A museum wants schools and people who can't travel to join its guided tours. It needs a museum telepresence guide robot: a self-driving machine that follows the human guide through the galleries and lets remote visitors see, hear and talk.

Several remote visitors watch at once, and each chooses where to look without turning the others' view. People in the gallery must see who is connected. The guide needs to set the sound and stop the robot by hand. It works indoors among children, on hard floors and carpet, and should look like a calm, rounded figure with no wiring in sight.

The museum already owns charging docks. Each gives 29 V and up to 15 A through two sprung pads, 60 mm apart, which press upward 40 mm above the floor and about 170 mm behind the robot's front.

| Need | Target or limit |
|---|---|
| Robots a year | 2 |
| Hardware cost aim | under US$40,000 each, at most US$5,000 of it for special tooling |
| Footprint | 550 mm wide, 650 mm long |
| Turning on the spot | within a 700 mm circle |
| Overall height | 1,700 mm |
| Remote visitors' eye height | 1,300 to 1,650 mm |
| Mass | 95 kg |
| Speed | at least 1.1 m/s |
| Access ramps | climb 1 in 12, and hold there without power |
| Thresholds | 13 mm, bevelled 1 in 2, on the move |
| On-board supply | 24 V, 250 W, 1.5 h between charges |
| Touch at front or rear, 90 to 240 mm up | sensed at 25 N |
| Emergency stop from full speed, level floor | within 0.7 m, even if a computer hangs |

**Design reasoning**

**What the brief asks of the drive**

At 95 kg a 1 in 12 ramp pulls back with 95 × 9.81 × 0.083 = 77 N. Starting there at 0.4 m/s² adds 38 N, and rolling at 2 % adds 19 N. That makes 134 N, or 6.4 N m at each of two wheels of 95 mm radius. Holding takes 3.7 N m a wheel.

**1. One camera that sees everywhere**

A pan-and-tilt head gives all viewers the same view and adds two axes. I fit a bought panoramic camera with six imagers and let each viewer turn the picture in software. Camera and mast then need no joint. The side lenses sit at 1,403 + 66 = 1,469 mm.

**2. Drive wheels in the middle, castors at the corners**

An axle 100 mm from the rear of a 576 mm body would sweep a circle of about 950 mm. With the axle in the middle the bumpers sweep 576 mm. Four 75 mm castors carry the tall body; one at each end would leave it rocking sideways on sprung wheels.

**3. Drive wheels that slide straight up and down**

With six wheels, rigid drive wheels would hang about 8 mm clear at the foot of a ramp. Each drive unit therefore has 13 mm of travel each way.
- A 150 mm swing arm pivoted at axle height would change the tyre's load by 74 × 95 / 150 = 47 N under braking. A plate on two 16 mm rods with ball bushes avoids that.
- A spring gives 82 N and the unit's own weight brings the tyre to about 140 N. At 2.7 N/mm, 8 mm of drop leaves 118 N. At a friction of 0.6 the two tyres then grip with 142 N, against the 134 N needed.

**4. Motor, belt and brake**

- A 120 W gearmotor at 3,500 rpm drives through 14:1 and a 2:1 toothed belt: 125 rpm, or 1.24 m/s.
- 0.33 N m × 28 is 9.2 N m, about 7 after losses, against 6.4. The gearhead sees about 3.6 N m of its 3.8.
- The spring-applied brake gives 0.25 × 28 = 7 N m, or 74 N at the tyre, below its 84 N of grip.
- The axle runs in two 6002 bearings, so the gearhead carries no wheel load. The wheel pulley has no flanges, so a belt comes off sideways with both pulleys in place.

**5. Low, cheap weight for the battery**

A lithium pack is lighter, but it costs more and takes ballast from the base of a tall machine. The cost aim settles it: two 12 V, 22 Ah sealed lead-acid blocks, 13 kg, standing 76 mm above the floor. They hold 528 Wh; at this discharge rate I count on about 72 %, which is 1.5 h at 250 W.

A steel slab, 150 × 150 × 40 mm and 6.8 kg, hangs under the floor plate at the axle, 60 mm above the floor. Without it a braked stop at the top of a ramp would take all that the castors hold. The scanner's screws are reached through four holes in it.

**6. Touch sensing at any height**

A single contact strip misses whatever touches above or below it. Each end gets six panels, each floating on four shoulder screws with 5 mm of stroke. The spring needs 1.6 N/mm × 8.35 mm = 13 N to move the panel to the switching point, and I allow 15 N with friction. The switch is held in at rest and let go by a touch, so no blow reaches it. The plain sides turn inside the bumpers' circle.

**7. A stop that needs no computer**

Two relays in series feed the motors. Each has its own stop-button contact and drops out with the watchdog, and the brakes fall with the second. A held button under the pan frees the brakes for pushing, on its own feed from the battery.

**8. Plates below, one column above**

Floor plate, top frame, pan and deck are flat plates on pillars and posts. The gap between top frame and pan is the laser scanner's window. Above the deck stands a 40 × 80 mm slotted column with four gussets. A welded frame would need a fixture for two robots a year; slots take brackets at any height. The 17 inch portrait touchscreen has its middle at 1,090 mm and leans back 15°, so it faces a point 1,358 mm up at 1 m.

**9. A pawn in two halves**

A chess-pawn outline gives the calm figure. Its 171 mm neck under a 428 mm ball can't be lowered over the screen in one piece, so it splits into left and right halves.
- Injection moulds would exceed the tooling limit, and hand lamination costs labour on every half. Vacuum-formed ABS with a 4 mm mean wall needs one simple mould a side. Its flat faces get 1.2° of draft.
- Seven bonded tabs with screws close the rear seam. The bezel and hidden magnetic catches close the front.
- A ring on the mast ties the head to the column. The foot has 6.6 mm holes for M3 screws, to take up forming error.

**10. Making two a year**

- Covers, bumper panels and brackets: 5052 sheet, 2 to 4 mm, laser-cut and bent, with no tooling. Edges that hands meet are broken before powder coating.
- Chassis plates, pillars and blocks: 6061, laser-cut or sawn, then drilled and tapped in jigs.
- Ballast slab: C45 flat bar, 150 × 40 mm, sawn, drilled and painted.
- Axles: C45 steel, turned, with ground bearing seats. Hubs, housings and strikers: turned 6061.
- Tabs, catches, rails and crown ring: sintered PA12, which follows the shell's curves.
- Bought: gearmotors, wheels, castors, ball bushes, scanner, sonars, monitor, cameras, computers and converters.
- Three own circuit boards: power, motor driver and control.

**11. Leads past moving drives**

Motor leads hang in a loose bow that follows the slide. Clamps under the top frame keep the bundles off bushes and belt. A 40 mm acetal duct lines the frame's hole, so no lead turns round cut metal there. Upper leads follow the column.

**Order of assembly**

1. Castors, dock contacts, battery tray, scanner, ballast slab, charger and rods onto the floor plate.
2. Drive units onto their rods; pillars and springs; top frame with its harness. Tighten the rods last, with the slides running free.
3. Side frames, top cover, posts, duct, pan and boards; then side covers, batteries, gate and bumpers.
4. Deck with column, sonar bands, computers and console.
5. Screen, mast with camera and crown ring; shell halves, bezel, console covers, web camera.

**Service**

The batteries slide out rearward with the robot on its wheels, once the two middle rear bumpers and the gate are off.

**Check against the brief**

- Volume, 2 a year: met; no process depends on a larger batch.
- Cost and tooling: not costed; parts and moulds must be priced against US$40,000 and US$5,000 before release. Sheet work, lead-acid batteries and formed shells serve them.
- Footprint: met, 473 × 576 mm over the bumpers, within 550 × 650; to be checked again on the broader, longer chassis.
- Turning circle: met, 576 mm over the bumpers and about 615 mm when the rear castors swing outward; the wider, longer stance adds to this and must stay within 700 mm.
- Height: met, 1,545 mm of 1,700. Eye height: met, 1,469 mm, between 1,300 and 1,650.
- Mass: met by estimate, 81 kg with the slab. Bought parts may bring it to about 91 kg, so weigh the first robot before ballasting it to 95 kg.
- Speed: met by calculation, 1.24 m/s against 1.1.
- Ramp: holding is met by calculation, 7 N m against 3.7, with 142 N of grip at the ramp's foot against 77. Climbing is to be tested: the motors give about 7 N m against 6.4, and the grip at the ramp's foot has only 6 % in hand at an assumed friction of 0.6. A grippier tyre and a slower belt ratio are to be worked out; more grip also tips the robot harder, so the castors' stance must allow for it.
- Threshold: to be tested. From rest I expect only a 4 mm edge, so the run-up speed must be worked out first.
- Supply: 24 V met; 1.5 h at 250 W to be tested, with no margin. Ageing batteries will fall below it, so larger blocks must be worked out, within the 95 kg.
- Touch: about 15 N against 25, to be tested.
- Stop: 148 N slows 95 kg from 1.24 m/s in 0.49 m. If a computer hangs, the watchdog's 45 ms adds 0.06 m, which leaves 0.15 m of the 0.7 for the delay of relays and brake; to be tested.
- Dock: met, contacts 60 mm apart, 40 mm up and 168 mm behind the front; loads and charge take 8.5 × 24 + 6 × 29 = 378 W of its 435 W, before the charger's losses.
- Indoors among children: missed, until the castors stand wider and a safety-rated scanner stops the robot.
- Stop and sound by the guide's hand: missed for a standing guide.
- Carpet: not shown. The 2 % for rolling suits hard floors; the pull on the museum's carpet must be measured and put into the ramp's sum.
- Following the guide, remote sight and speech, and showing who is connected: the devices are fitted, but the software is still to be written and tried.
- No wiring in sight: missed by about 18 mm of lead between web camera and mast, which needs a cover.

**Weak spots**

- The narrow base. At 81 kg the castors carry 515 N, so a sideways push of 515 × 0.115 / 1.128 = 53 N at the head starts to lift them. A leaning child can do that, so the castors must stand wider, on a broader chassis within 550 mm and the 700 mm circle; how wide is to be worked out and push-tested.
- A braked stop tips with 148 N × 0.395 m = 58 N m. Without the slab, at 74 kg, the castors would carry 446 N and hold about 64 N m in the worst direction. At the top of a ramp, where the springs take about 43 N off them, that would fall to 64 × 403 / 446 = 58, with no margin. With the slab they hold 64 × 515 / 446 = 74 N m on the level and 64 × 472 / 446 = 68 at the ramp's top. A start that spins the tyres gives 168 N × 0.395 m = 66 N m on the level, but 323 N × 0.6 × 0.395 m = 77 at the ramp's top. The controller must therefore start gently and cross ramps slowly. An emergency stop can't wait for that, so more ballast on and under the floor plate, balanced about the axle, must make up 95 kg. The worst place is a 13 mm threshold under the drive wheels, where the springs take 2 × 13 × 2.7 = 70 N off the castors: these then hold 64 × 445 / 446 = 64 N m at 81 kg and 64 × 582 / 446 = 84 at 95 kg, against 350 N × 0.6 × 0.395 m = 83 from skidding tyres. Low ballast brings the centre of gravity down, but the castors must also stand farther apart lengthwise; how far, without losing grip on ramps, is to be worked out, and a stop there tested.
- The bumpers sense touch but give no braking distance. Scanner and sonars must slow the robot first, and each front post hides about 17° of the scanner's view. To spare a child the blow, the scanner must be a dearer, safety-rated one whose own field drops both relays in time, and sonars must watch the posts' shadows. The field's depth, the wiring to the relays and the sonars' places are to be worked out. The scanner sees nothing behind, so the robot may only creep backwards.
- The stop button and the two sound knobs reach only about 400 mm above the floor, so the guide must stoop. All three must move up to a standing guide's hand, on a bracket from the column through the shell. The stop must be pressed downward there, as 53 N sideways at the head lifts the castors; its place, the bracket and the shell's opening are to be worked out.

**Open points**

Not yet in the model that follows, and all needed before release:
- wider and longer castor stance and the last 4 to 14 kg of ballast
- scanner field and added sonars
- raised stop button and sound knobs
- larger batteries, grippier tyres and a slower belt ratio
- cover for the web camera's lead

design.py (build123d, millimetres) builds the pieces and their assembly, and ends with product, the parts list, where each made piece names the folder of its shop programs. Its other words: bodies: what moves as one, the first standing still; joins: how the copies of a body hold; joints: a tree, each at 0 in the pose drawn; stops: copies that meet at the end of a range; couples: gears, screws, belts and cables; followers: pushed along until they touch; rolls: how it runs on the floor; springs: their two ends; cables: drawn only; order: each copy with the way it comes from, and how far; show: about six seconds of the product at work; along: threaded on before the wire is fixed; yearly: how many are made in a year; spec: the ratings, loads, sizes and flows of such a product; drives: what moves each axis. Part 1 of 4:

FILE: design.py
"""Museum telepresence guide robot: a pawn-shaped shell with screen and panoramic camera on a two-wheel base.

The robot faces -y, and +x is its left. The origin lies on the floor under the middle of the drive axle.
"""
import functools
import math

from build123d import *


def sin(degrees):
    return math.sin(math.radians(degrees))


def cos(degrees):
    return math.cos(math.radians(degrees))


def tan(degrees):
    return math.tan(math.radians(degrees))


def at(point, way):
    """A place whose z axis points that way: for a screw, from the work to its head."""
    return Plane(point, z_dir=way).location


def both(*points):
    """The points, and their mirror images on the right side."""
    return [(side * x, *rest) for side in (1, -1) for x, *rest in points]


def corners(*points):
    """The points in all four corners of the plan."""
    return both(*[(x, end * y) for end in (-1, 1) for x, y in points])


def on_top(points, z):
    return [at((x, y, z), UP) for x, y in points]


def beneath(points, z):
    return [at((x, y, z), DOWN) for x, y in points]


def on_sides(points, x):
    return [at((side * x, y, z), (side, 0, 0)) for side in (1, -1) for y, z in points]


def each(frames, places):
    return [frame * place for frame in frames for place in places]


UP, DOWN, FRONT, REAR, LEFT, RIGHT = (0, 0, 1), (0, 0, -1), (0, -1, 0), (0, 1, 0), (1, 0, 0), (-1, 0, 0)
STANDING, HANGING = (Align.CENTER, Align.CENTER, Align.MIN), (Align.CENTER, Align.CENTER, Align.MAX)
TWICE = [Location(), Rot(0, 0, 180)]  # bumpers and sonar bands are alike at both ends
PITCH = {2: 0.4, 3: 0.5, 4: 0.7, 5: 0.8, 6: 1, 8: 1.25, 10: 1.5}
CLEAR = {3: 3.4, 4: 4.5, 5: 5.5, 6: 6.6, 8: 9, 10: 10.5}
CLINCH = {3: (4.2, 6.3, 1.5), 4: (5.4, 7.9, 2)}  # self-clinching nuts: hole, body, height
SKIN, STIFF = 2, 3  # sheet for covers, and for brackets
BEND_R = {SKIN: 2, STIFF: 4}
EDGE_BREAK = 0.3  # on the cut edges of sheet that a hand meets: small pieces are tumbled, large ones chamfered

# ---- Chassis
HALF_WIDTH, SKIRT_Z, TOP_Z = 231, 52, 268
FLOOR_Z, FLOOR_T, FRAME_T, SIDE_T = 100, 8, 8, 5
FLOOR_TOP, FRAME_TOP = FLOOR_Z + FLOOR_T, TOP_Z - SKIN
FRAME_Z, COVER_X = FRAME_TOP - FRAME_T, HALF_WIDTH - SKIN
CHASSIS_X = COVER_X - SIDE_T
WELL_X, WELL_Y, HOUSING_WELL_X, HOUSING_WELL_Y = 117, 100, 80, 41  # wheel wells
PILLAR_W, PILLAR_D = 50, 20
POST_W, POST_D, POST_Y = 60, 40, 103
PILLAR_AT, POST_AT, BLOCK_AT = (CHASSIS_X - PILLAR_W / 2, WELL_Y + PILLAR_D / 2), (CHASSIS_X - POST_W / 2, POST_Y), (COVER_X - SKIN - POST_W / 2, POST_Y)
POST_BOLTS, FRAME_SCREW = [(184, PILLAR_AT[1]), (204, PILLAR_AT[1])], (215, PILLAR_AT[1])
TOP_SCREWS = corners((170, 68))
SIDE_FRAME_Y, SIDE_COVER_Y, STRIP_TOP = 132, (-110, 131), 252
SIDE_SCREWS = [(-83, 259), (99, 259), (-101, 59), (120, 59)]
SIDE_FRAME_SCREWS = [(end * 105, z) for end in (-1, 1) for z in (FLOOR_TOP + 36, FRAME_Z - 36)]
CASTORS, CASTOR_R, CASTOR_W, CASTOR_TRAIL = both((148, -172), (143, 192)), 37.5, 25, 30  # the rear pair stands as far back as its forks can swing
# The batteries stand in a fixed tray and slide out rearward with the robot on the floor, once the two middle rear bumpers and the gate are off
BATTERY, BATTERY_Z, BATTERY_PLAY, BAY_Y = (181, 77, 167), 76, 1, 83
BAY_X, GATE_Y = BATTERY[0] / 2 + 1.5, BAY_Y + 2 * BATTERY[1] + 3 * BATTERY_PLAY
BATTERY_Y, BATTERY_TOP = [BAY_Y + BATTERY_PLAY + BATTERY[1] / 2, GATE_Y - BATTERY_PLAY - BATTERY[1] / 2], BATTERY_Z + BATTERY[2]
TRAY_X, TRAY_SCREWS, LIP_W = 114, both((106, 115), (106, 215)), 160
GATE_W, GATE_T, GATE_Z, GATE_SCREWS = 176, 23, 54, both((9, 63))
BATTERY_PAD, PACK_PLUG, PACK_PLUG_AT, POLE_D, POLE_H, LUG_T = (36, 60, 20), (40, 16, 8), (10, 226), 12, 3, 1
# Nothing live is bare on the batteries: each pole and its lug wear a rubber cover, and the fuse lies in a closed holder
POLE_COVER_D, POLE_COVER_L, POLE_COVER_W, POLE_COVER_H, POLE_COVER_T, POLE_COVER_GRIP = 16, 24, 10, 10.7, 1.5, 8.2
FUSE_HOLDER, FUSE_HOLDER_AT, FUSE_LEAD_X = (28, 32, 12), (44, 182), 32
CHARGER, CHARGER_Y, PROBE, PROBE_AT = (100, 36, 50), -232, (20, 8, 5), (-56, 135)  # the charger's probe is stuck on the inner battery
# The contacts hang 12 below the skirt, so the dock's sprung tongue passes under the bumpers and presses on them
DOCK, DOCK_Y, DOCK_CONTACTS, DOCK_SCREWS, DOCK_THREAD, DOCK_SINK, SINK_D = (90, 36, 56), -120, both((30, 0)), both((9, 0)), 19, 8, 10
SCANNER, SCANNER_HEAD_W, SCANNER_TOP, SCANNER_LEAN, SCANNER_TAPER = 156, 166, 318, 12, 5
SCANNER_SCREWS = corners((55, 55))
BALLAST, BALLAST_SCREWS, BALLAST_SINK = (150, 150, 40), corners((25, 55)), 7  # a steel slab under the floor plate, at the axle
SCANNER_COLLAR, COLLAR_SCREWS = (200, 172), corners((93, 60))
DUCT_AT, DUCT_D, DUCT_SPIGOT, DUCT_BORE = (0, 114), 48, 44, 40
DUCT_FOOT, DUCT_MOUTH = SKIN + FRAME_T + 1, 1  # the duct lines the top frame's hole, so the leads turn up round its chamfered mouth and touch no cut metal
# Leads that pass the drives hang in clips under the top frame: two on each side of the scanner, over the ball bushes, and small ones over the charger and the right belt
FRAME_CLIPS, SMALL_CLIPS = corners((106, 28)), [(-77, -221), *[(-142, end * 85) for end in (-1, 1)]]

# ---- Bumpers: six panels at each end; a bumper's y points inward from the panel's face
NOSE_Y, FACET, FACET_ANGLES = -288, 98, (10, 30, 55)
PANEL_W, PANEL_T, PANEL_NOTCH = 94, 4, ((-28, SKIRT_Z), (-3, 78))
PANEL_SCREW_X, PANEL_SCREW_Z = 37, (108, 245)
# A panel floats on four loose shoulder screws, so it gives wherever it is touched. It is a touch sensor: scanner and sonars slow the robot first
STROKE, CARRIER_T, GUIDE_T = 5, 8, 5
CARRIER_BACK = PANEL_T + CARRIER_T
GUIDE_Y, COVER_INSET = CARRIER_BACK + STROKE, PANEL_T + STROKE + 0.5
CHASSIS_INSET = GUIDE_Y + GUIDE_T
CARRIER_W, CARRIER_GAP, CARRIER_Z, CARRIER_BAR_Z = 88, 38, (102, 262), (150, 184)
GUIDE_W, GUIDE_Z, GUIDE_NOTCH_X, GUIDE_NOTCH_Z = 64, (FLOOR_Z - 2, FRAME_TOP - 0.2), -5, (170, 208)
GUIDE_SCREW_Z, GUIDE_THREAD = (FLOOR_Z + FLOOR_T / 2, FRAME_Z + FRAME_T / 2), 9
STUDS, STUD_D, STUD_L, STUD_THREAD, STUD_BORE = both((25, 120), (25, 236)), 4, STROKE + GUIDE_T, (1.5, 7), 4.6
POCKET_Z, POCKET_D, POCKET_DEPTH = 162, 13, 6.5
BUMPER_SPRING = {"wire": 0.9, "outer": 12, "active_coils": 3, "free_length": 19.5, "fitted_length": POCKET_DEPTH + STROKE}  # a panel trips at 15 N
# At rest the striker's head holds the switch's plunger in, so no blow reaches the switch. The striker is screwed down its stud until the switch clicks, then half a turn
# more, and locked by a nut: the switch lets go after 0.35 mm, and the worst push, at a seam, moves the striker 0.85 before the two panels meet
SWITCH_Z, SWITCH_CASE, SWITCH_PITCH, PLUNGER_D, PLUNGER_X, PLUNGER_FREE, PLUNGER_CLICK = 194.5, (19.8, 10.2, 6.4), 9.5, 2, 2.5, 8.9, 8.4
PLUNGER_HELD = PLUNGER_CLICK - PITCH[3] / 2
STRIKER_Z, STRIKER_Y, STRIKER_D, STRIKER_HEAD, STRIKER_HEAD_T, STRIKER_THREAD, STRIKER_NUT = 179, 15, 7, 30, 2.5, 11, (5.5, 1.5)
STRIKER_L = GUIDE_Y + GUIDE_T / 2 + PLUNGER_HELD - STRIKER_Y
HALF_SEAMS = [(FACET * sum(cos(a) for a in FACET_ANGLES[:k]), NOSE_Y + FACET * sum(sin(a) for a in FACET_ANGLES[:k])) for k in range(4)]
SEAMS = [(-x, y) for x, y in HALF_SEAMS[:0:-1]] + HALF_SEAMS
BUMPERS = each(TWICE, [Pos((a[0] + b[0]) / 2, (a[1] + b[1]) / 2) * Rot(0, 0, math.degrees(math.atan2(b[1] - a[1], b[0] - a[0]))) for a, b in zip(SEAMS, SEAMS[1:])])
PLAIN, NOTCHED = [k for k in range(12) if k % 6 in (2, 3)], [k for k in range(12) if k % 6 not in (2, 3)]
ON_GATE = PLAIN[2:]
SWITCH = Plane((GUIDE_NOTCH_X, GUIDE_Y + GUIDE_T / 2, SWITCH_Z), x_dir=DOWN, z_dir=LEFT).location

# ---- Left drive unit, as (y, z) and along x
WHEEL_R, WHEEL_X, TYRE_W, RIM_R, TREAD_BLOCKS = 95, 190, 48, 55, 36
# The unit slides straight up and down on two rods, so pulling and braking neither load nor unload its tyre
AXLE, TRAVEL = (0, WHEEL_R), 13  # each way: the foot of a 1 in 12 ramp takes 8, castors on a 13 mm threshold 8
BELT_PITCH, BELT_TEETH, BELT_W, SMALL_TEETH, BIG_TEETH, BELT_SPAN, MOTOR_Y = 5, 104, 15, 20, 40, 184.31, -156
MOTOR = (MOTOR_Y, WHEEL_R + math.sqrt(BELT_SPAN**2 - MOTOR_Y**2))
BELT_WAY = (0, AXLE[0] - MOTOR[0], AXLE[1] - MOTOR[1])
BELT_ANGLE = math.degrees(math.atan2(BELT_WAY[2], BELT_WAY[1]))  # from the level
# Each motor stands beside its gearhead's shaft, the left one up and to the rear and the right one opposite, so that they pass each other over the whole travel
GEARHEAD_D, GEARHEAD_L, MOTOR_OFFSET, MOTOR_RISE, MOTOR_D, MOTOR_L, BRAKE_L, ENCODER_L = 56, 44, 35, 40, 54, 110, 24, 12
MOTOR_PILOT, MOTOR_PCD, MOTOR_SHAFT, MOTOR_SHOULDER, MOTOR_WASHER, TENSION = 22, 44, 10, 12, (5.3, 10, 1), 4
MOTOR_KEY, MOTOR_KEY_X, MOTOR_KEYSEAT, MOTOR_KEYWAY = 3, 153, 1.8, 1.4  # DIN 6885 A 3 x 3 x 20
SLIDE_X, SLIDE_T, SLIDE_BOTTOM, SEAT_Z, LOBE_TOP, NOSE_END_Y, TAIL_Y, HORN_Y = 122, 10, 57, 150, 228, -189, 122, (26, 86)
TRAVEL_STOP_D, TRAVEL_STOP_H, TRAVEL_STOP_HOLE, HEEL_Y = 14, 5, 8.5, 112  # rubber stops under the plate's two heels and over its two horns
HEEL_Z, HORN_Z = FLOOR_TOP + TRAVEL_STOP_H + TRAVEL, FRAME_Z - TRAVEL_STOP_H - TRAVEL
GUARD = [(WELL_Y - 5, 104), (74, 104), (29, SLIDE_BOTTOM)]
GUARD_W, GUARD_SCREWS = 42, [(SLIDE_T / 2, -10), (SLIDE_T / 2, 10)]
HOUSING_X, HOUSING_D, HOUSING_FLANGE, HOUSING_FLANGE_T, HOUSING_SPIGOT, HOUSING_PCD, HOUSING_LIP = 84, 42, 66, 8, 40, 54, 27
BEARING_BORE, BEARING_D, BEARING_W, BEARING_X = 15, 32, 9, (88, 123)  # 6002
CLIP_GROOVE, CLIP_SLOT = 33.7, 1.3  # DIN 472, 32 x 1.2
AXLE_COLLAR, SPACER_L, PULLEY_L, KEY, KEY_L, KEY_X = 19, 5, 28, 5, 20, (153, 183)  # DIN 6885 A 5 x 5 x 20
SPACER_X = BEARING_X[1] + BEARING_W
HUB_X = SPACER_X + SPACER_L + PULLEY_L
HUB_L, HUB_D, HUB_FLANGE, HUB_FLANGE_T, HUB_PCD, WEB_X, WEB_T, WASHER_T = 35, 30, 68, 8, 52, 186, 6, 3
ROD_D, ROD_Y, ROD_THREAD = 16, 56, 15
BUSH_BLOCK, BUSH_WING, BUSH_RIDGE, BUSH_AXIS, BUSH_D, BUSH_L, BUSH_Z = (50, 85, 38.5), 32.5, 22, 19, 28, 74, 167
RODS, BUSH_SCREWS, BUSH_THREAD = corners((SLIDE_X - BUSH_AXIS, ROD_Y)), corners((18, 30)), 12
SPRING_AT, SEAT_D, SEAT_T, SEAT_FLOOR, SEAT_L, SEAT_PILOT, PEG_D = (SLIDE_X + SLIDE_T / 2, 0), 32, 8, 13, 24, 24, 16
DRIVE_SPRING = {"wire": 2.5, "outer": 30, "active_coils": 7, "free_length": 122, "fitted_length": FRAME_Z - SEAT_Z - 2 * SEAT_T}  # 82 N, which puts 140 N on the tyre
LOWER_STOPS, UPPER_STOPS = corners((SPRING_AT[0], HEEL_Y)), corners((SPRING_AT[0], ROD_Y))

# ---- Sonar band, pan and deck
PAN_Z, DECK_Z, DECK_T = 321, 369, 6
PAN_TOP, DECK_TOP = PAN_Z + STIFF, DECK_Z + DECK_T
BAND_STEP, BAND_Z, BAND_TOP, BAND_END_Y = 20, 320, 372, 90
BAND_R = COVER_X / sin(3 * BAND_STEP)
BAND = [(BAND_R * sin(k * BAND_STEP), -BAND_R * cos(k * BAND_STEP)) for k in range(-3, 4)]
SONAR_Z, SONAR_D, SONAR_RIM = 346.5, 38, 42
SONARS = [Rot(0, 0, k * BAND_STEP) * at((0, -BAND_R * cos(BAND_STEP / 2), SONAR_Z), FRONT) for k in (-1.5, -0.5, 0.5, 1.5)]
RAIL_Y, RAIL_TOP, RAIL_SCREWS = 128, 377, [(-POST_Y, SONAR_Z), (POST_Y, SONAR_Z)]
BOLT_SINK, DECK_BOLT = 13, (194, 93)
STOP_AT, STOP_HEAD, STOP_RISE, STOP_TRAVEL, KNOBS = (0, -190), 48, 21, 3, both((94, -172))
ISOLATOR_AT, RELEASE_AT, GROMMET_AT, GROMMET_D = (0, 190), (0, 226), (14, 102), 30
# The boards are screwed down and plugged from above before the deck goes on; the fuses stand in a row behind the left side rail
BOARD_T, STANDOFF, BOARD_MARGIN = 1.6, 10, 5
BOARDS = {"power": ((142, 10), (160, 130)), "driver": ((-122, 10), (120, 90)), "control": ((0, -112), (140, 100))}  # middle, size
PLUGS = {  # the mouths of the sockets on each board's edge; sockets with different jobs differ in family, gender or number of pins
    "power": {"battery": (0, 65), "charge": (-19, 65), "charger": (-37, 65), "dock": (-59, 65), "left converter": (-80, 26), "right converter": (-80, 10), "scanner": (-80, -4), "motors": (-80, -22),
              "control": (-52, -65), "stop": (-29, -65), "left brake": (-16, -65), "right brake": (-4, -65), "release": (12, -65)},
    "driver": {"supply": (60, -22), "left motor": (24, 45), "right motor": (-24, 45), "logic": (30, -45)},
    "control": {"driver": (-44, 50), "left encoder": (-22, 50), "right encoder": (-5, 50), "serial": (10, 50), "front bumpers": (22, 50), "rear bumpers": (31, 50), "power": (70, 22),
                **{f"sonar {k + 1}": (x, -50) for k, x in enumerate((-48, -34, 34, 48))}, **{f"sonar {k + 5}": (-70, 30 - 14 * k) for k in range(4)}},
}
PEG_HOLE, SOCKET_PEGS = 3, {"charge": 9.15, "left brake": 5.15, "right brake": 5.15}  # from the edge of the power board
BOARD_Z = PAN_Z + STANDOFF
PLUG_Z, PLUG_IN = BOARD_Z + BOARD_T + 4, 7

# ---- Console
CONSOLE_TOP, CHEEK_X, CHEEK_END_Y, CHEEK_FOOT_SCREWS = 579, 158, -104, (-11, 11)
CHEEK_Y = BAND[5][1]
CHEEK = [(CHEEK_X, CHEEK_Y), BAND[5], BAND[6], (COVER_X, CHEEK_END_Y)]
CHEEK_FOOT = Plane((Vector(*BAND[5], DECK_TOP) + Vector(*BAND[6], DECK_TOP)) / 2, x_dir=UP, z_dir=(cos(2.5 * BAND_STEP), sin(2.5 * BAND_STEP), 0)).reverse()
RECESS_X, RECESS_Y, ROOF_Z = 130, -97, 500
RECESS = [(-CHEEK_X, CHEEK_Y + 2.5), (-RECESS_X, RECESS_Y), (RECESS_X, RECESS_Y), (CHEEK_X, CHEEK_Y + 2.5)]
EAR_FROM_BACK, EAR_W, EAR_SCREW_DROP = 20, 26, 20
LINER_SCREWS, LINER_BAR, LINER_BAR_SCREWS = both((25, 391), (118, 391)), (250, 12, 25), both((80, 0))
FOOT_BLOCK, FOOT_BLOCK_X, FOOT_CHAMFER, FOOT_BLOCK_SCREWS = (52, 12, 11), 94, 2, both((18, 0))
BROW_X, BROW_Z, BROW_SCREWS, LOUVRE_X, LOUVRE_Z, LOUVRE_TIP = 171, 502, both((164, 507), (164, 569)), 143, 523, (12, 505)
COVER_Z, COVER_PEAK_Y = 378, -54
CHEEK_SCREWS, SHELL_SCREWS = [(-114, 563), (-114, 388)], [(-62, 563), (-15, 513), (70, 423), (103, 388)]
STAY_Y, STAY_FOOT_X, STAY_SCREWS, STAY_SLOT = (-78, 112), 202, [(208, -60), (208, 60)], 2  # the stay is slid up to the shell, whose wall is 4 to 6 thick there

# ---- Column and equipment
MAST_Y, COLUMN_W, COLUMN_D, COLUMN_TOP = 13, 40, 80, 1230
SLOT = [(4, 0), (4, 4.5), (10, 4.5), (10, 6.25), (4, 12.25)]  # half of a slot 8: across, deep
CORES, CORE_D = [(0, -COLUMN_W / 2), (0, COLUMN_W / 2)], 6.8
GUSSET_X, GUSSET_H, GUSSET_FOOT, GUSSET_WEB_SCREWS, GUSSET_FOOT_SCREWS = (-19, 70), 130, 26, (40, 110), [(-5, 16), (55, 16)]
COLUMN = Pos(0, MAST_Y, DECK_TOP)
GUSSETS = [COLUMN * turn * place for turn in TWICE for place in (Pos(0, COLUMN_D / 2), Pos(COLUMN_W / 2, -COLUMN_W / 2) * Rot(0, 0, -90))]
COMPUTER, COMPUTERS, COMPUTER_TRAY, BUFFER, BUFFERS, COMPUTER_SCREWS = (66, 190, 160), both((140, 35)), (96, 222), 15, corners((38, 102)), corners((22, 70))
CONVERTER, CONVERTERS, FAN, FAN_H, FANS, FAN_SCREWS = (60, 50, 32), both((46, 150)), 60, 25, both((36, 212)), [(25, 25), (-25, -25)]
FUSE_BLOCK, FUSE_BLOCK_AT, FUSE_BLOCK_TURN, FUSE_WAYS = (70, 40, 28), (128, 187), -35, 6
SPEAKERS, SPEAKER_SCREWS = both((94, -148)), corners((26.5, 26.5))
NET_SWITCH, AUDIO, RADIO, EAR, EAR_T = (60, 90, 24), (80, 50, 24), (90, 70, 26), 12, STIFF
NET_SWITCH_AT = Pos(0, -144, ROOF_Z + SKIN) * Rot(0, 0, 90)
AUDIO_AT = [Plane((side * COLUMN_W / 2, MAST_Y - side * COLUMN_W / 2, 575), x_dir=UP, z_dir=(side, 0, 0)).location for side in (1, -1)]
RADIO_AT = Plane((0, MAST_Y + COLUMN_D / 2, 1050), x_dir=UP, z_dir=REAR).location
CLIP_BORE, CLIP_LOOP, CLIP_T, CLIP_Z = 10, (14.5, 7.8), 2, (700, 880)
SMALL_CLIP_BORE, SMALL_CLIP_LOOP = 8, (13.5, 6.8)
CLIP_AT = [Plane((-COLUMN_W / 2, MAST_Y + y, z), x_dir=(0, y, 0), z_dir=RIGHT).location for _, y in CORES for z in CLIP_Z]

# ---- Screen, mast and cameras
LEAN, SCREEN_Y, SCREEN_Z = 15, -145.5, 1090
SCREEN = Plane((0, SCREEN_Y, SCREEN_Z), x_dir=LEFT, z_dir=(0, -cos(LEAN), sin(LEAN)))
PICTURE, BEZEL, BEZEL_T, BEZEL_R, BEZEL_GAP = (272, 338), (330, 416), 3, 11, 0.7
# The shell carries the bezel, and the column the monitor, which floats behind it on a foam gasket
MONITOR, MONITOR_D, MONITOR_GAP, GASKET, VESA = (296, 364), 46, 4, (10, 6), corners((50, 50))  # VESA 100, M4
BEZEL_SCREWS, BEZEL_RAIL_X, BEZEL_RAIL_L, BEZEL_RAIL_DEPTH = corners((160, 49), (160, 147)), 154, 320, 13
BRACKET_H, BRACKET_X, BRACKET_SCREWS = 130, 62, [(MAST_Y + y, z) for _, y in CORES for z in (1010, 1090)]
CAP_T, CLAMP_T, CLAMP_SLIT, CLAMP_BOLTS, PINCH_X, LUG_Y = 8, 20, 4, [(-31, -31), (-31, 31)], 45, 16
MAST_D, MAST_WALL, MAST_HOLE, MAST_HOLE_Z, MAST_OUTLET, MAST_OUTLET_Z = 60, 3, 32, 1358, 24, 1296
MAST_Z, CAMERA_Z, FLANGE_D, FLANGE_T, FLANGE_PCD, FLANGE_BORE, FLANGE_SPIGOT = COLUMN_TOP + CAP_T, 1403, 100, 6, 86, 44, 10
CAMERA_FLAT, CAMERA_H, CAMERA_SEAMS, LENS_Z, WINDOW_D = 55, 139, (12, 113), 66, 58
CAMERA_HOLES = [(FLANGE_PCD / 2 * sin(72 * k), -FLANGE_PCD / 2 * cos(72 * k)) for k in range(5)]  # M4
LENSES = [Rot(0, 0, 72 * k) * Plane((0, -CAMERA_FLAT, LENS_Z), x_dir=LEFT, z_dir=FRONT).location for k in range(5)] + [Pos(0, 0, CAMERA_H)]
WEBCAM_PIVOT, WEBCAM_TILT, WEBCAM_D, WEBCAM_REACH, WEBCAM_GLASS, WEBCAM_SCREWS = (0, -44, 1352), 10, 26, 54, (14, 14, 1), both((19.5, -62))
SADDLE_X, SADDLE_Y, SADDLE_T = 23, (-76, -30), 3.5

# ---- Pawn shell
WALL, SEAM, DRAFT = 4, 0.8, 1.2  # the flat faces lean 1.2 degrees from the seam
FOOT_R, FOOT_FRONT_Y, SHOULDER_Z = 260, -201, 554
# From the shoulder up: (radius, heading at its end) is an arc, hollow if negative; (length, None) is straight
PAWN = [(50, 135), (220, 152), (-9, 45), (3, None), (15, 160), (-155, 90), (40, None), (-8, 11), (80, None), (22, 177), (45, None), (-14, 50), (20, None)]
BALL_R, BALL_Z, CROWN_Z, MAST_GAP = 214, 1128, 1326, 2.5
SURROUND_W, SURROUND_CORNER, SURROUND_EDGE, SURROUND_BLEND, CREASE_BLEND = 360, 18, 9, 16, 3
SURROUND = [(-260, 874), (-98, 874), (-98, 1090), (-38, 1160), (-38, 1303), (-260, 1303)]
POCKET_AT, POCKET, POCKET_FLOOR = (-74, 936), (72, 48), 92  # the hollow between collar, ball and surround has a flat floor
SHELL_CUT, SHELL_CUT_R = [(87, COVER_Z), (-95, CONSOLE_TOP + 3)], 10
WINDOW_R, WINDOW_CORNER = BEZEL_R + BEZEL_GAP, (BEZEL[0] / 2 - BEZEL_R, BEZEL[1] / 2 - BEZEL_R)
DISC_R, WINDOW_ARBOR, WINDOW_RUN = 62.5, 16, 149.2  # the window's upper and lower edges are bevelled by a disc cutter
TAB, TAB_T, TAB_SCREW_X, BALL_TABS, FOOT_TABS, FLARE_TAB = (60, 30), 8, -15, (-25, 5, 35), (440, 520), 45  # across the rear seam
# Behind the front seam a catch is bonded to each half: the pin of each enters the other's socket, and two magnets draw them together
CATCH, CATCH_PIN, CATCH_PIN_Z, MAGNET, FOOT_CATCH_Z = (20, 18, 30), (4, 6), 10.5, (12, 5), 599
# The shell hangs on a ring that is set to its height on the mast; its foot finds its place in wide holes, and is then clamped under the console covers
RING_R, RING_BORE, RING_HUB, RING_NOSE_Y, CROWN_SCREWS, SHELL_FLOAT = 58, MAST_D + 0.6, (76, 10), -70, both((36, 46)), CLEAR[6]


# ======== Shared features
def beside(points, gap):
    """The open polyline that runs gap to the left of this one."""
    line = [Vector(p) for p in points]
    sides = [Vector(a.Y - b.Y, b.X - a.X).normalized() for a, b in zip(line, line[1:])]
    return [tuple(p + (m + n) * (gap / (1 + m.dot(n))))[:2] for p, m, n in zip(line, sides[:1] + sides, sides + sides[-1:])]


def nearest(sketch, point):
    return sketch.vertices().sort_by_distance((*point, 0))[0]


def folded(points, thick):
    """Section of a bent sheet that lies to the left of the polyline."""
    other = beside(points, thick)
    with BuildSketch() as section:
        Polygon(*points, *other[::-1], align=None)
        for a, b, c, d in zip(points, points[1:], points[2:], other[1:]):
            outer, inner = (b, d) if (Vector(b) - Vector(a)).cross(Vector(c) - Vector(b)).Z > 0 else (d, b)
            fillet(nearest(section, outer), BEND_R[thick] + thick)
            fillet(nearest(section, inner), BEND_R[thick])
    return section.sketch


def bent_tab(corner, width, leg):
    """A tab bent up from a cover's edge, between reliefs. corner: x runs into the sheet, y along the tab."""
    with BuildSketch(corner) as relief:
        Rectangle(6 * SKIN, 2 * SKIN)
    extrude(relief.sketch, width / 2 + SKIN, both=True, mode=Mode.SUBTRACT)
    with BuildSketch(corner) as section:
        add(folded([(0, leg), (0, 0), (4 * SKIN, 0)], SKIN))
    extrude(section.sketch, width / 2, both=True)


def circles(points, d):
    with Locations(*points):
        Circle(d / 2, mode=Mode.SUBTRACT)


def window(points, width, height, radius):
    with Locations(*points):
        RectangleRounded(width, height, radius, mode=Mode.SUBTRACT)


def drilled(places, d, depth):
    with Locations(*places):
        Cylinder(d / 2, depth, align=HANGING, mode=Mode.SUBTRACT)


def tapped(places, d, depth):
    """Blind threads, drilled three pitches deeper."""
    drilled(places, d, depth)
    drilled(places, round(d - PITCH[d], 1), depth + 3 * PITCH[d])


def countersunk(places, d, depth):
    with Locations(*places):
        CounterSinkHole(CLEAR[d] / 2, 1.12 * d, depth, 90)


def ring(pcd, count=4, start=45):
    return [(pcd / 2 * cos(start + k * 360 / count), pcd / 2 * sin(start + k * 360 / count)) for k in range(count)]


def shifted(points, by):
    return [(x + dx, y + dy) for dx, dy in by for x, y in points]


def turned(profile):
    """A turned body about z, from its half section as (radius, z)."""
    with BuildPart() as body:
        with BuildSketch(Plane.XZ):
            Polygon(*profile, align=None)
        revolve(axis=Axis.Z)
    return body.part


@functools.cache
def sleeve(bore, outside, length):
    with BuildPart() as part:
        Cylinder(outside / 2, length, align=STANDING)
        Cylinder(bore / 2, length, align=STANDING, mode=Mode.SUBTRACT)
    return part.part


def plan(edge, inset, half_width):
    """Outline of a level plate: the faceted edge at both ends, set in, between straight sides."""
    front = beside(edge, inset)
    run_on = Vector(front[-1]) + (Vector(front[-1]) - Vector(front[-2])).normalized() * inset
    front = [(-run_on.X, run_on.Y), *front[1:-1], (run_on.X, run_on.Y)]
    with BuildSketch() as outline:
        Polygon(*front, *[(-x, -y) for x, y in front], align=None)
        Rectangle(2 * half_width, 1000, mode=Mode.INTERSECT)
    return outline.sketch


def mirrored(part):
    with BuildPart() as other:
        add(mirror(part, Plane.YZ, mode=Mode.PRIVATE))
    return other.part


# ======== Standard parts
def socket(z, flats, depth):
    with BuildSketch(Plane.XY.offset(z)) as hexagon:
        RegularPolygon(flats / 2, 6, major_radius=False)
    extrude(hexagon.sketch, -depth, mode=Mode.SUBTRACT)


@functools.cache
def screw(standard, d, length):
    tip, r = min(0.12 * d, 0.6), d / 2
    if standard == "ISO4762":
        head, key = {2: (1.9, 1.5), 3: (2.75, 2.5), 4: (3.5, 3), 5: (4.25, 4), 6: (5, 5), 8: (6.5, 6)}[d]
        top = [(r, 0), (head, 0), (head, 0.9 * d), (head - 0.07 * d, d), (0, d)]
    elif standard == "ISO7380":
        head, key = {3: (2.85, 2), 4: (3.8, 2.5), 5: (4.75, 3), 6: (5.25, 4), 8: (7, 5)}[d]
        top = [(r, 0), (head, 0), (head, 0.08 * d), (0.9 * head, 0.22 * d), (0.7 * head, 0.41 * d), (0.42 * head, 0.55 * d), (0, 0.55 * d)]
    else:
        key = {3: 2, 4: 2.5, 5: 3, 6: 4, 8: 5}[d]
        top = [(r, -0.62 * d), (1.12 * d, 0), (0, 0)]
    with BuildPart() as part:
        add(turned([(0, -length), (r - tip, -length), (r, tip - length), *top]))
        socket(top[-1][1], key, 0.4 * d)
    return part.part


@functools.cache
def nut(d, flats, height, collar=0):
    with BuildPart() as part:
        with BuildSketch():
            RegularPolygon(flats / 2, 6, major_radius=False)
        extrude(amount=height)
        if collar:
            Cylinder(0.45 * flats, height + collar, align=STANDING)
        Hole(d / 2)
    return part.part


def make_slot_nut():
    with BuildPart() as part:
        with BuildSketch(Plane.XZ):
            half = [(3.9, -3.3), (3.9, -4.5), (6.75, -4.5), (6.75, -8.5), (4.35, -10.9)]
            Polygon(*half, *[(-x, z) for x, z in half[::-1]], align=None)
        extrude(amount=11, both=True)
        Hole(3)
    return part.part


def make_insert(d, length):
    return turned([(d / 2, 0), (d / 2, -length), (d / 2 + 0.5, -length), (d / 2 + 0.5, 0)])


def make_magnet():
    return turned([(0, 0), (MAGNET[0] / 2, 0), (MAGNET[0] / 2, MAGNET[1]), (0, MAGNET[1])])


def clinch_nut(d):
    hole, body, height = CLINCH[d]
    return turned([(d / 2, -0.9), (hole / 2, -0.9), (hole / 2, 0), (body / 2, 0), (body / 2, height), (d / 2, height)])


def set_screw(d, length):
    with BuildPart() as part:
        add(turned([(0, -length), (0.38 * d, -length), (d / 2, 0.12 * d - length), (d / 2, 0), (0, 0)]))
        socket(0, d / 2, 0.39 * length)
    return part.part


def parallel_key(width, floor):
    with BuildPart() as key:
        with BuildSketch(Plane.YZ.offset(floor)):
            SlotOverall(KEY_L, width, rotation=90)
        extrude(amount=width)
    return key.part


def make_key():
    return parallel_key(KEY, BEARING_BORE / 2 - 3)


def make_motor_key():
    return parallel_key(MOTOR_KEY, MOTOR_SHAFT / 2 - MOTOR_KEYSEAT)


def make_cable_clip(bore, loop):
    """About its screw; the leads run along y."""
    with BuildPart() as clip:
        with BuildSketch(Plane.XZ):
            with Locations(loop):
                Circle(loop[1])
            Polygon((-7.5, 0), (loop[0], 0), (loop[0], CLIP_T), (-7.5, CLIP_T), align=None)
            circles([loop], bore)
        extrude(amount=7.5, both=True)
        drilled([Pos(0, 0, CLIP_T)], 6.4, CLIP_T)
    return clip.part


def make_circlip(bore, outside, thick, gap):
    with BuildPart() as clip:
        add(sleeve(bore, outside, thick))
        Box(outside, gap, 3 * thick, align=(Align.MIN, Align.CENTER, Align.CENTER), mode=Mode.SUBTRACT)
    return clip.part


def make_bearing_ring(bore, outside):
    return turned([(bore / 2, 0.4), (bore / 2 + 0.4, 0), (outside / 2 - 0.4, 0), (outside / 2, 0.4), (outside / 2, BEARING_W - 0.4),
                   (outside / 2 - 0.4, BEARING_W), (bore / 2 + 0.4, BEARING_W), (bore / 2, BEARING_W - 0.4)])


# ======== Chassis
def guide_holes(bumpers, z):
    return each([BUMPERS[k] for k in bumpers], [at((0, CHASSIS_INSET, z), FRONT)])


def make_floor_plate():
    with BuildPart() as plate:
        with BuildSketch():
            add(plan(SEAMS, CHASSIS_INSET, CHASSIS_X))
            window(both((WELL_X + 100, 0)), 200, 2 * WELL_Y, 4)
            window(both((HOUSING_WELL_X + 50, 0)), 100, 2 * HOUSING_WELL_Y, 8)
            window([(0, BAY_Y + 100)], 2 * BAY_X, 200, 3)
            circles(CASTORS + shifted(DOCK_CONTACTS, [(0, DOCK_Y)]), CLEAR[10])
            circles(LOWER_STOPS, TRAVEL_STOP_HOLE)
            circles(corners(*POST_BOLTS) + RODS + SCANNER_SCREWS, CLEAR[6])
            circles(BALLAST_SCREWS, 6)
            circles(TRAY_SCREWS + shifted(DOCK_SCREWS, [(0, DOCK_Y)]), 5)
            circles(shifted(ear_holes(CHARGER), [(0, CHARGER_Y)]), 4)
        extrude(amount=FLOOR_T)
        tapped(guide_holes([k for k in range(12) if k not in ON_GATE], FLOOR_T / 2), 4, GUIDE_THREAD)
    return plate.part


def make_ballast_slab():
    """The scanner's screws are reached through its four wide holes."""
    with BuildPart() as slab:
        with BuildSketch():
            Rectangle(*BALLAST[:2])
            circles(SCANNER_SCREWS, 13)
            circles(BALLAST_SCREWS, CLEAR[6])
        extrude(amount=BALLAST[2])
        drilled(beneath(BALLAST_SCREWS, 0), 11, BALLAST_SINK)
    return slab.part


def make_top_frame():
    with BuildPart() as plate:
        with BuildSketch():
            add(plan(SEAMS, CHASSIS_INSET, CHASSIS_X))
            window([(0, 0)], SCANNER_HEAD_W + 4, SCANNER + 4, 2)
            window(both((95, 170)), 110, 80, 15)  # over the batteries' poles
            window([(0, -160)], 300, 100, 15)
            window(both((WHEEL_X - 10, 0)), 56, 100, 10)
            circles([DUCT_AT], DUCT_SPIGOT + 1)
            circles(corners(*POST_BOLTS), CLEAR[6])
            circles(UPPER_STOPS, TRAVEL_STOP_HOLE)
            circles(both(SPRING_AT) + TOP_SCREWS, 4)
            circles(COLLAR_SCREWS, 3)
            circles(FRAME_CLIPS + SMALL_CLIPS, 6)
        extrude(amount=FRAME_T)
        countersunk(on_top(corners(FRAME_SCREW), FRAME_T), 5, FRAME_T)
        countersunk(on_top(RODS, FRAME_T), 6, FRAME_T)
        tapped(guide_holes(range(12), FRAME_T / 2), 4, GUIDE_THREAD)
    return plate.part


def make_top_cover():
    with BuildPart() as cover:
        with BuildSketch():
            add(plan(SEAMS, COVER_INSET, COVER_X - 0.2))
            window([(0, 0)], SCANNER_HEAD_W + 4, SCANNER + 4, 2)
            with Locations(*corners(POST_AT)):
                Rectangle(POST_W + 0.6, POST_D + 0.6, mode=Mode.SUBTRACT)
            circles([DUCT_AT], DUCT_SPIGOT + 0.4)
            circles(TOP_SCREWS, CLEAR[4])
            circles(COLLAR_SCREWS, CLEAR[3])
        extrude(amount=SKIN)
    return cover.part


def from_middle(points, middle):
    return [(x - middle[0], y - middle[1]) for x, y in points]


def make_pillar():
    """Both ends are alike, so that it stands in any corner."""
    height, bolts, screws = FRAME_Z - FLOOR_TOP, from_middle(POST_BOLTS, PILLAR_AT), from_middle([FRAME_SCREW], PILLAR_AT)
    with BuildPart() as pillar:
        Box(PILLAR_W, PILLAR_D, height, align=STANDING)
        tapped(on_top(bolts, height) + beneath(bolts, 0), 6, 15)
        tapped(on_top(screws, height) + beneath(screws, 0), 5, 24)
        tapped([at((PILLAR_W / 2, SIDE_FRAME_SCREWS[-1][0] - PILLAR_AT[1], z - FLOOR_TOP), LEFT) for _, z in SIDE_FRAME_SCREWS[:2]], 4, 9)
    return pillar.part


def make_post():
    with BuildPart() as post:
        with BuildSketch():
            Rectangle(POST_W, POST_D)
            circles(from_middle(POST_BOLTS, POST_AT), CLEAR[6])
        extrude(amount=PAN_Z - FRAME_TOP)
    return post.part


def make_left_side_frame():
    with BuildPart() as frame:
        with BuildSketch(Plane.YZ.offset(CHASSIS_X)):
            with Locations((0, (SKIRT_Z + FRAME_TOP) / 2)):
                Rectangle(2 * SIDE_FRAME_Y, FRAME_TOP - SKIRT_Z)
                RectangleRounded(176, 170, 15, mode=Mode.SUBTRACT)
            circles(SIDE_SCREWS, 3)
        extrude(amount=SIDE_T)
        countersunk(on_sides(SIDE_FRAME_SCREWS, COVER_X)[:4], 4, SIDE_T)
    return frame.part


def make_right_side_frame():
    return mirrored(make_left_side_frame())


def side_sheet(outline, holes, d):
    with BuildPart() as sheet:
        with BuildSketch(Plane.YZ) as flat:
            Polygon(*outline, align=None)
            fillet(flat.vertices(), 1)
            if holes:
                circles(holes, CLEAR[d])
        extrude(amount=SKIN, dir=LEFT)
    return sheet.part


def box(y0, y1, z0, z1):
    return [(y0, z0), (y1, z0), (y1, z1), (y0, z1)]


def make_side_cover():
    return side_sheet(box(*SIDE_COVER_Y, SKIRT_Z, TOP_Z), SIDE_SCREWS, 3)


def make_side_strip():
    return side_sheet(box(-SIDE_FRAME_Y, SIDE_COVER_Y[0] - 0.8, SKIRT_Z, STRIP_TOP), [], 3)


GATE_NUT_AT = [at((x, GATE_Y - SKIN, z), FRONT) for x, z in GATE_SCREWS]


def make_battery_tray():
    """A trough that hangs under the floor plate; its rear lip is turned down, out of the batteries' way, and carries the gate."""
    half, end = [(BAY_X, BATTERY_Z), (BAY_X, FLOOR_Z), (TRAY_X, FLOOR_Z)], GATE_Y - 4 * SKIN
    with BuildPart() as tray:
        with BuildSketch(Plane.XZ.offset(-BAY_Y)):
            add(folded(half[::-1] + [(-x, z) for x, z in half], SKIN))
        extrude(amount=end - BAY_Y, dir=REAR)
        with BuildSketch(Plane.YZ):
            add(folded([(GATE_Y, GATE_Z), (GATE_Y, BATTERY_Z), (end, BATTERY_Z)], SKIN))
        extrude(amount=LIP_W / 2, both=True)
        drilled(on_top(TRAY_SCREWS, FLOOR_Z), CLEAR[5], SKIN)
        drilled(GATE_NUT_AT, CLINCH[4][0], SKIN)
    return tray.part


def make_battery_gate():
    """Shuts the batteries in, and stands for the floor plate's edge behind the two middle rear bumpers."""
    with BuildPart() as gate:
        with BuildSketch(Plane.XY.offset(GATE_Z)):
            add(plan(SEAMS, CHASSIS_INSET, GATE_W / 2))
            with Locations((0, GATE_Y + GATE_T / 2)):
                Rectangle(GATE_W, GATE_T, mode=Mode.INTERSECT)
        extrude(amount=FLOOR_TOP - GATE_Z, dir=UP)
        drilled([at((x, GATE_Y + GATE_T, z), REAR) for x, z in GATE_SCREWS], CLEAR[4], GATE_T)
        tapped(guide_holes(ON_GATE, GUIDE_SCREW_Z[0]), 4, GUIDE_THREAD)
    return gate.part


def make_battery_pad():
    with BuildPart() as pad:
        Box(*BATTERY_PAD, align=HANGING)
    return pad.part


def make_battery_plug():
    """Plug and socket, mated; the two bevels key them."""
    with BuildPart() as pair:
        Box(*PACK_PLUG, align=STANDING)
        chamfer(pair.edges().filter_by(Axis.X).group_by(Axis.Y)[0], 2)
    return pair.part


BATTERY_POLES = on_top(both((72, -27)), BATTERY[2] + POLE_H)  # minus, plus


def make_battery():
    with BuildPart() as battery:
        Box(*BATTERY, align=STANDING)
        fillet(battery.edges(), 3)
        with Locations(*BATTERY_POLES):
            Cylinder(POLE_D / 2, POLE_H, align=HANGING)
        drilled(BATTERY_POLES, 5, 9)
    return battery.part


LUG_MOUTH = (21.8, 0, 2.8)


def make_ring_lug():
    with BuildPart() as lug:
        with BuildSketch():
            Circle(4.75)
            Rectangle(10, 3.6, align=(Align.MIN, Align.CENTER))
            Circle(2.65, mode=Mode.SUBTRACT)
        extrude(amount=LUG_T)
        with Locations(at(LUG_MOUTH, LEFT)):
            Cylinder(3.35, 13.5, align=HANGING)
    return lug.part


def make_pole_cover():
    """Stands on the battery's lid, over pole and lug, and grips the screw's head; x runs along the lug."""
    channel, roof, over_lug = POLE_COVER_W - 2 * POLE_COVER_T, POLE_COVER_H - POLE_COVER_T, POLE_H + LUG_T + 0.5
    onward = (Align.MIN, Align.CENTER, Align.MIN)
    with BuildPart() as cover:
        Cylinder(POLE_COVER_D / 2, POLE_COVER_H, align=STANDING)
        Box(POLE_COVER_L, POLE_COVER_W, POLE_COVER_H, align=onward)
        fillet(cover.edges().group_by(Axis.Z)[-1], 1)
        Cylinder(POLE_D / 2 + 0.3, over_lug, align=STANDING, mode=Mode.SUBTRACT)
        Cylinder(POLE_COVER_GRIP / 2, roof, align=STANDING, mode=Mode.SUBTRACT)
        Box(POLE_COVER_L, channel, over_lug, align=onward, mode=Mode.SUBTRACT)
        with Locations((POLE_COVER_D / 2, 0)):
            Box(POLE_COVER_L, channel, roof, align=onward, mode=Mode.SUBTRACT)
    return cover.part


def potted(size):
    """A closed plastic case."""
    with BuildPart() as case:
        Box(*size, align=STANDING)
        fillet(case.edges().filter_by(Axis.Z), 2)
    return case.part


def make_dock_block():
    with BuildPart() as block:
        with BuildSketch():
            Rectangle(*DOCK[:2])
            circles(DOCK_CONTACTS, CORE_D)
            circles(DOCK_SCREWS, CLEAR[5])
        extrude(amount=DOCK[2])
        drilled(beneath(DOCK_CONTACTS, 0), 8, DOCK_THREAD)
        drilled(beneath(DOCK_SCREWS, 0), SINK_D, DOCK_SINK)
    return block.part


CONTACT = [(0, -4), (10, -4), (12, -2), (12, 0), (3.1, 0), (3.1, 2.5), (4, 3.4), (4, 15), (3, 16), (0, 16)]  # M8 stud
CUP = (3.2, 8)  # the lead is soldered into it


def make_dock_contact():
    with BuildPart() as contact:
        add(turned(CONTACT))
        drilled([Pos(0, 0, CONTACT[-1][1])], *CUP)
    return contact.part


def make_scanner():
    half, side, neck = SCANNER / 2, SCANNER_HEAD_W / 2, TOP_Z + SKIN
    with BuildPart() as scanner:
        with BuildSketch(Plane.YZ):
            Polygon((-half, FRAME_Z), (half, FRAME_Z), (half, SCANNER_TOP), (SCANNER_LEAN - half, SCANNER_TOP), (-half, neck), align=None)
        extrude(amount=side, both=True)
        with BuildSketch(Plane.XZ):
            flank = [(side, FRAME_Z), (side, neck), (side - SCANNER_TAPER, SCANNER_TOP)]
            Polygon(*flank, *[(-x, z) for x, z in flank[::-1]], align=None)
        extrude(amount=half, both=True, mode=Mode.INTERSECT)
        with Locations((0, 0, FLOOR_TOP)):
            Box(SCANNER, SCANNER, FRAME_Z - FLOOR_TOP, align=STANDING)
        drilled(beneath(SCANNER_SCREWS, FLOOR_TOP), 6, 10)
    return scanner.part


def make_scanner_collar():
    with BuildPart() as collar:
        with BuildSketch():
            RectangleRounded(*SCANNER_COLLAR, 2)
            Rectangle(SCANNER_HEAD_W + 1, SCANNER + 1, mode=Mode.SUBTRACT)
            circles(COLLAR_SCREWS, CLEAR[3])
        extrude(amount=SKIN)
    return collar.part


DUCT_L = PAN_Z - TOP_Z
DUCT = [(DUCT_BORE / 2 + DUCT_MOUTH, -DUCT_FOOT), (DUCT_SPIGOT / 2 - 0.4, -DUCT_FOOT), (DUCT_SPIGOT / 2, 0.4 - DUCT_FOOT), (DUCT_SPIGOT / 2, 0), (DUCT_D / 2, 0), (DUCT_D / 2, DUCT_L),
        (DUCT_SPIGOT / 2, DUCT_L), (DUCT_SPIGOT / 2, DUCT_L + 4.6), (DUCT_SPIGOT / 2 - 0.4, DUCT_L + 5), (DUCT_BORE / 2, DUCT_L + 5), (DUCT_BORE / 2, DUCT_MOUTH - DUCT_FOOT)]


def make_cable_duct():
    return turned(DUCT)


CASTOR_AXLE = Location((0, -CASTOR_TRAIL, CASTOR_R - FLOOR_Z), (0, 90, 0))


def make_castor_head():
    return turned([(0, -9.9), (8.5, -9.9), (8.5, -7.8), (6, -7.8), (6, -5), (22, -5), (22, -2), (20, 0), (5, 0), (5, 24), (4, 25), (0, 25)])


def make_castor_fork():
    gap, thick, top = CASTOR_W + 4, 2.5, -5.05
    with BuildPart() as fork:
        with BuildSketch(Plane.XY.offset(top)):
            Circle(22)
            Rectangle(gap + 2 * thick, 36)
            Circle(6.1, mode=Mode.SUBTRACT)
        extrude(amount=-thick)
        for side in (-1, 1):
            with BuildSketch(Plane.YZ.offset(side * (gap + thick) / 2)):
                Polygon((18, top), (-18, top), (-CASTOR_TRAIL - 9, -40), (-CASTOR_TRAIL - 9, -68), (-CASTOR_TRAIL, -73), (-CASTOR_TRAIL + 9, -68), (18, -22), align=None)
            extrude(amount=thick / 2, both=True)
        with Locations(CASTOR_AXLE):
            Cylinder(4, gap + 2 * thick)
        for side in (-1, 1):
            with BuildSketch(Plane(CASTOR_AXLE).offset(side * (gap / 2 + thick))):
                RegularPolygon(6.5, 6)
            extrude(amount=side * 4)
    return fork.part


def make_castor_wheel():
    side = [(4.1, 14.3), (9, 14.3), (9, 9), (27, 9), (27, 12), (29, 12), (29, 11), (30, 11), (30, CASTOR_W / 2), (CASTOR_R, CASTOR_W / 2)]
    with BuildPart() as wheel:
        add(turned(side + [(r, -z) for r, z in side[::-1]]))
        fillet(wheel.edges().filter_by(GeomType.CIRCLE).group_by(SortBy.RADIUS)[-1], 7)
    return wheel.part

# ======== Bumpers
PANEL_HOLES = both(*[(PANEL_SCREW_X, z) for z in PANEL_SCREW_Z])


def bumper_panel(foot):
    with BuildPart() as panel:
        with BuildSketch(Plane.XZ) as flat:
            Polygon((-PANEL_W / 2, TOP_Z), (-PANEL_W / 2, SKIRT_Z), *foot, (PANEL_W / 2, foot[-1][1] if foot else SKIRT_Z), (PANEL_W / 2, TOP_Z), align=None)
            fillet(flat.vertices(), 2)
            circles(PANEL_HOLES, CLEAR[3])
        extrude(amount=PANEL_T, dir=REAR)
    return panel.part


def make_plain_panel():
    return bumper_panel([])


def make_notched_panel():
    return bumper_panel(PANEL_NOTCH)


def make_bumper_carrier():
    """An H: the guide's two screws are reached between its legs."""
    with BuildPart() as carrier:
        with BuildSketch(Plane.XZ.offset(-PANEL_T)) as flat:
            Polygon(*box(-CARRIER_W / 2, CARRIER_W / 2, *CARRIER_Z), align=None)
            for end, bar in zip(CARRIER_Z, CARRIER_BAR_Z):
                Polygon(*box(-CARRIER_GAP / 2, CARRIER_GAP / 2, *sorted((end, bar))), align=None, mode=Mode.SUBTRACT)
            fillet(flat.vertices(), 2.5)
            circles(PANEL_HOLES + STUDS, 3)
        extrude(amount=CARRIER_T, dir=REAR)
        drilled([at((0, CARRIER_BACK, POCKET_Z), REAR)], POCKET_D, POCKET_DEPTH)
        with Locations(at((0, PANEL_T, STRIKER_Z), FRONT)):  # tapped, so that the countersunk screw stands fast as the striker's stud
            CounterSinkHole(1.5, 1.12 * 3, CARRIER_T, 90)
    return carrier.part


SWITCH_HOLES = [Pos(x, 0) for x in (-SWITCH_PITCH / 2, SWITCH_PITCH / 2)]


def make_bumper_guide():
    """Screwed from outside to the edges of floor plate and top frame; it is the carrier's hard stop, and the switch stands in its notch."""
    with BuildPart() as guide:
        with BuildSketch(Plane.XZ.offset(-GUIDE_Y)) as flat:
            Polygon(*box(-GUIDE_W / 2, GUIDE_W / 2, *GUIDE_Z), align=None)
            Polygon(*box(GUIDE_NOTCH_X, GUIDE_W, *GUIDE_NOTCH_Z), align=None, mode=Mode.SUBTRACT)
            fillet(flat.vertices(), 2.5)
            circles(STUDS, STUD_BORE)
            circles([(0, z) for z in GUIDE_SCREW_Z], CLEAR[4])
        extrude(amount=GUIDE_T, dir=REAR)
        tapped(each([SWITCH], SWITCH_HOLES), 2, 7)
    return guide.part


def make_shoulder_screw():
    (neck, end), r, top = STUD_THREAD, STUD_D / 2, STUD_L + 3
    with BuildPart() as part:
        add(turned([(0, -end), (1.2, -end), (1.5, 0.3 - end), (1.5, -neck), (1.1, -neck), (1.1, 0), (r, 0), (r, STUD_L), (3.5, STUD_L), (3.5, top), (0, top)]))
        socket(top, 2, 1.5)
    return part.part


STRIKER = [(STRIKER_D / 2 - 0.3, 0), (STRIKER_D / 2, 0.3), (STRIKER_D / 2, STRIKER_L), (STRIKER_HEAD / 2, STRIKER_L), (STRIKER_HEAD / 2, STRIKER_L + STRIKER_HEAD_T)]


def make_striker():
    with BuildPart() as striker:
        add(turned([(0, 0), *STRIKER, (0, STRIKER[-1][1])]))
        tapped(beneath([(0, 0)], 0), 3, STRIKER_THREAD)
    return striker.part


PLUNGER = at((PLUNGER_X, PLUNGER_HELD, SWITCH_CASE[2] / 2), REAR)


def make_switch_case():
    with BuildPart() as case:
        with BuildSketch():
            with Locations((0, 2.2)):
                Rectangle(*SWITCH_CASE[:2])
            circles(SWITCH_HOLES, 2.35)
        extrude(amount=SWITCH_CASE[2])
        drilled([PLUNGER], PLUNGER_D + 0.1, 4)
    return case.part


def make_switch_plunger():
    r = PLUNGER_D / 2
    return turned([(0, -3), (r, -3), (r, -0.3), (r - 0.3, 0), (0, 0)])


# ======== Drive unit
def outward(x, centre, sense=1):
    """On the left and on the right: z points outward, and x, where the keys are, along the belt."""
    return [Plane((side * x, *centre), x_dir=BELT_WAY, z_dir=(side * sense, 0, 0)).location for side in (1, -1)]


def inward(x, centre):
    return outward(x, centre, -1)


MOTOR_SCREWS = ring(MOTOR_PCD, start=0)  # beside and between the belt's strands, where a key reaches them
SLIDE = [(NOSE_END_Y, 165, 20), (-TAIL_Y - 4, HEEL_Z, 6), (-64, HEEL_Z, 12), (-28, SLIDE_BOTTOM, 22), (28, SLIDE_BOTTOM, 22), (64, HEEL_Z, 12), (TAIL_Y, HEEL_Z, 2), (TAIL_Y, 140, 5),
         (HORN_Y[1], 160, 12), (HORN_Y[1], HORN_Z, 15), (HORN_Y[0], HORN_Z, 15), (HORN_Y[0], SEAT_Z, 5), (-HORN_Y[0], SEAT_Z, 5), (-HORN_Y[0], HORN_Z, 15), (-HORN_Y[1], HORN_Z, 15),
         (-HORN_Y[1] - 20, LOBE_TOP, 15), (NOSE_END_Y, LOBE_TOP, 25)]  # y, z, corner radius
BUSH_HOLES = shifted(BUSH_SCREWS, both((ROD_Y, BUSH_Z)))


def make_drive_plate():
    """A horn for each ball bush, with the spring between them over the axle, and a nose for the motor."""
    with BuildPart() as plate:
        with BuildSketch(Plane.YZ) as flat:
            Polygon(*[p[:2] for p in SLIDE], align=None)
            for y, z, radius in SLIDE:
                fillet(nearest(flat, (y, z)), radius)
            with Locations(MOTOR):  # the motor slides to tighten the belt
                SlotCenterToCenter(TENSION, MOTOR_PILOT + 0.4, rotation=BELT_ANGLE, mode=Mode.SUBTRACT)
            with Locations(*shifted(ring(MOTOR_PCD, start=MOTOR_RISE), [MOTOR])):
                SlotCenterToCenter(TENSION, CLEAR[5], rotation=BELT_ANGLE, mode=Mode.SUBTRACT)
            circles([AXLE], HOUSING_SPIGOT)
            circles(shifted(ring(HOUSING_PCD, start=BELT_ANGLE + 45), [AXLE]), 5)
            circles(BUSH_HOLES, CLEAR[5])
        extrude(amount=SLIDE_T, dir=LEFT)
        tapped([at((SLIDE_T / 2, SPRING_AT[1], SEAT_Z), UP)], 4, 10)
        tapped(beneath(GUARD_SCREWS, SLIDE_BOTTOM), 4, 8)
    return plate.part


def make_belt_guard():
    """Closes the wheel well under the belt, from the drive plate to the tyre."""
    with BuildPart() as guard:
        with BuildSketch(Plane.YZ):
            add(folded(GUARD + [(-y, z) for y, z in GUARD[::-1]], SKIN))
        extrude(amount=GUARD_W, dir=LEFT)
        drilled(on_top(GUARD_SCREWS, SLIDE_BOTTOM), CLEAR[4], SKIN)
    return guard.part


def stepped(*steps):
    """Half section through (diameter, from, to) steps, with a lead-in at both ends."""
    line = [(d / 2, z) for d, a, b in steps for z in (a, b)]
    (r0, z0), (r1, z1) = line[0], line[-1]
    return [(r0 - 0.5, z0), (r0, z0 + 0.5), *line[1:-1], (r1, z1 - 0.5), (r1 - 0.5, z1)]


def bored(d, z0, z1):
    return [(d / 2 + 0.5, z1), (d / 2, z1 - 0.5), (d / 2, z0 + 0.5), (d / 2 + 0.5, z0)]


HOUSING_END = SPACER_X + 3
HOUSING_OUTSIDE = stepped((HOUSING_D, HOUSING_X, SLIDE_X - HOUSING_FLANGE_T), (HOUSING_FLANGE, SLIDE_X - HOUSING_FLANGE_T, SLIDE_X), (HOUSING_SPIGOT - 0.04, SLIDE_X, HOUSING_END))
HOUSING_INSIDE = [(HOUSING_LIP / 2, HOUSING_END), (HOUSING_LIP / 2, SPACER_X), (BEARING_D / 2, SPACER_X), (BEARING_D / 2, HOUSING_X + 0.5), (BEARING_D / 2 + 0.5, HOUSING_X)]


def make_bearing_housing():
    with BuildPart() as housing:
        add(turned(HOUSING_OUTSIDE + HOUSING_INSIDE))
        drilled([Pos(0, 0, BEARING_X[0])], CLIP_GROOVE, CLIP_SLOT)
        drilled(on_top(ring(HOUSING_PCD), SLIDE_X), CLEAR[5], HOUSING_FLANGE_T)
    return housing.part


AXLE_END, AXLE_THREAD, AXLE_CENTRE = HUB_X + HUB_L - 0.5, 16, 7
AXLE_OUTSIDE = stepped((BEARING_BORE + 0.01, BEARING_X[0], BEARING_X[0] + BEARING_W), (AXLE_COLLAR, BEARING_X[0] + BEARING_W, BEARING_X[1]),
                       (BEARING_BORE + 0.01, BEARING_X[1], SPACER_X - 1), (BEARING_BORE - 0.03, SPACER_X - 0.5, AXLE_END))  # k6 seats, then g6
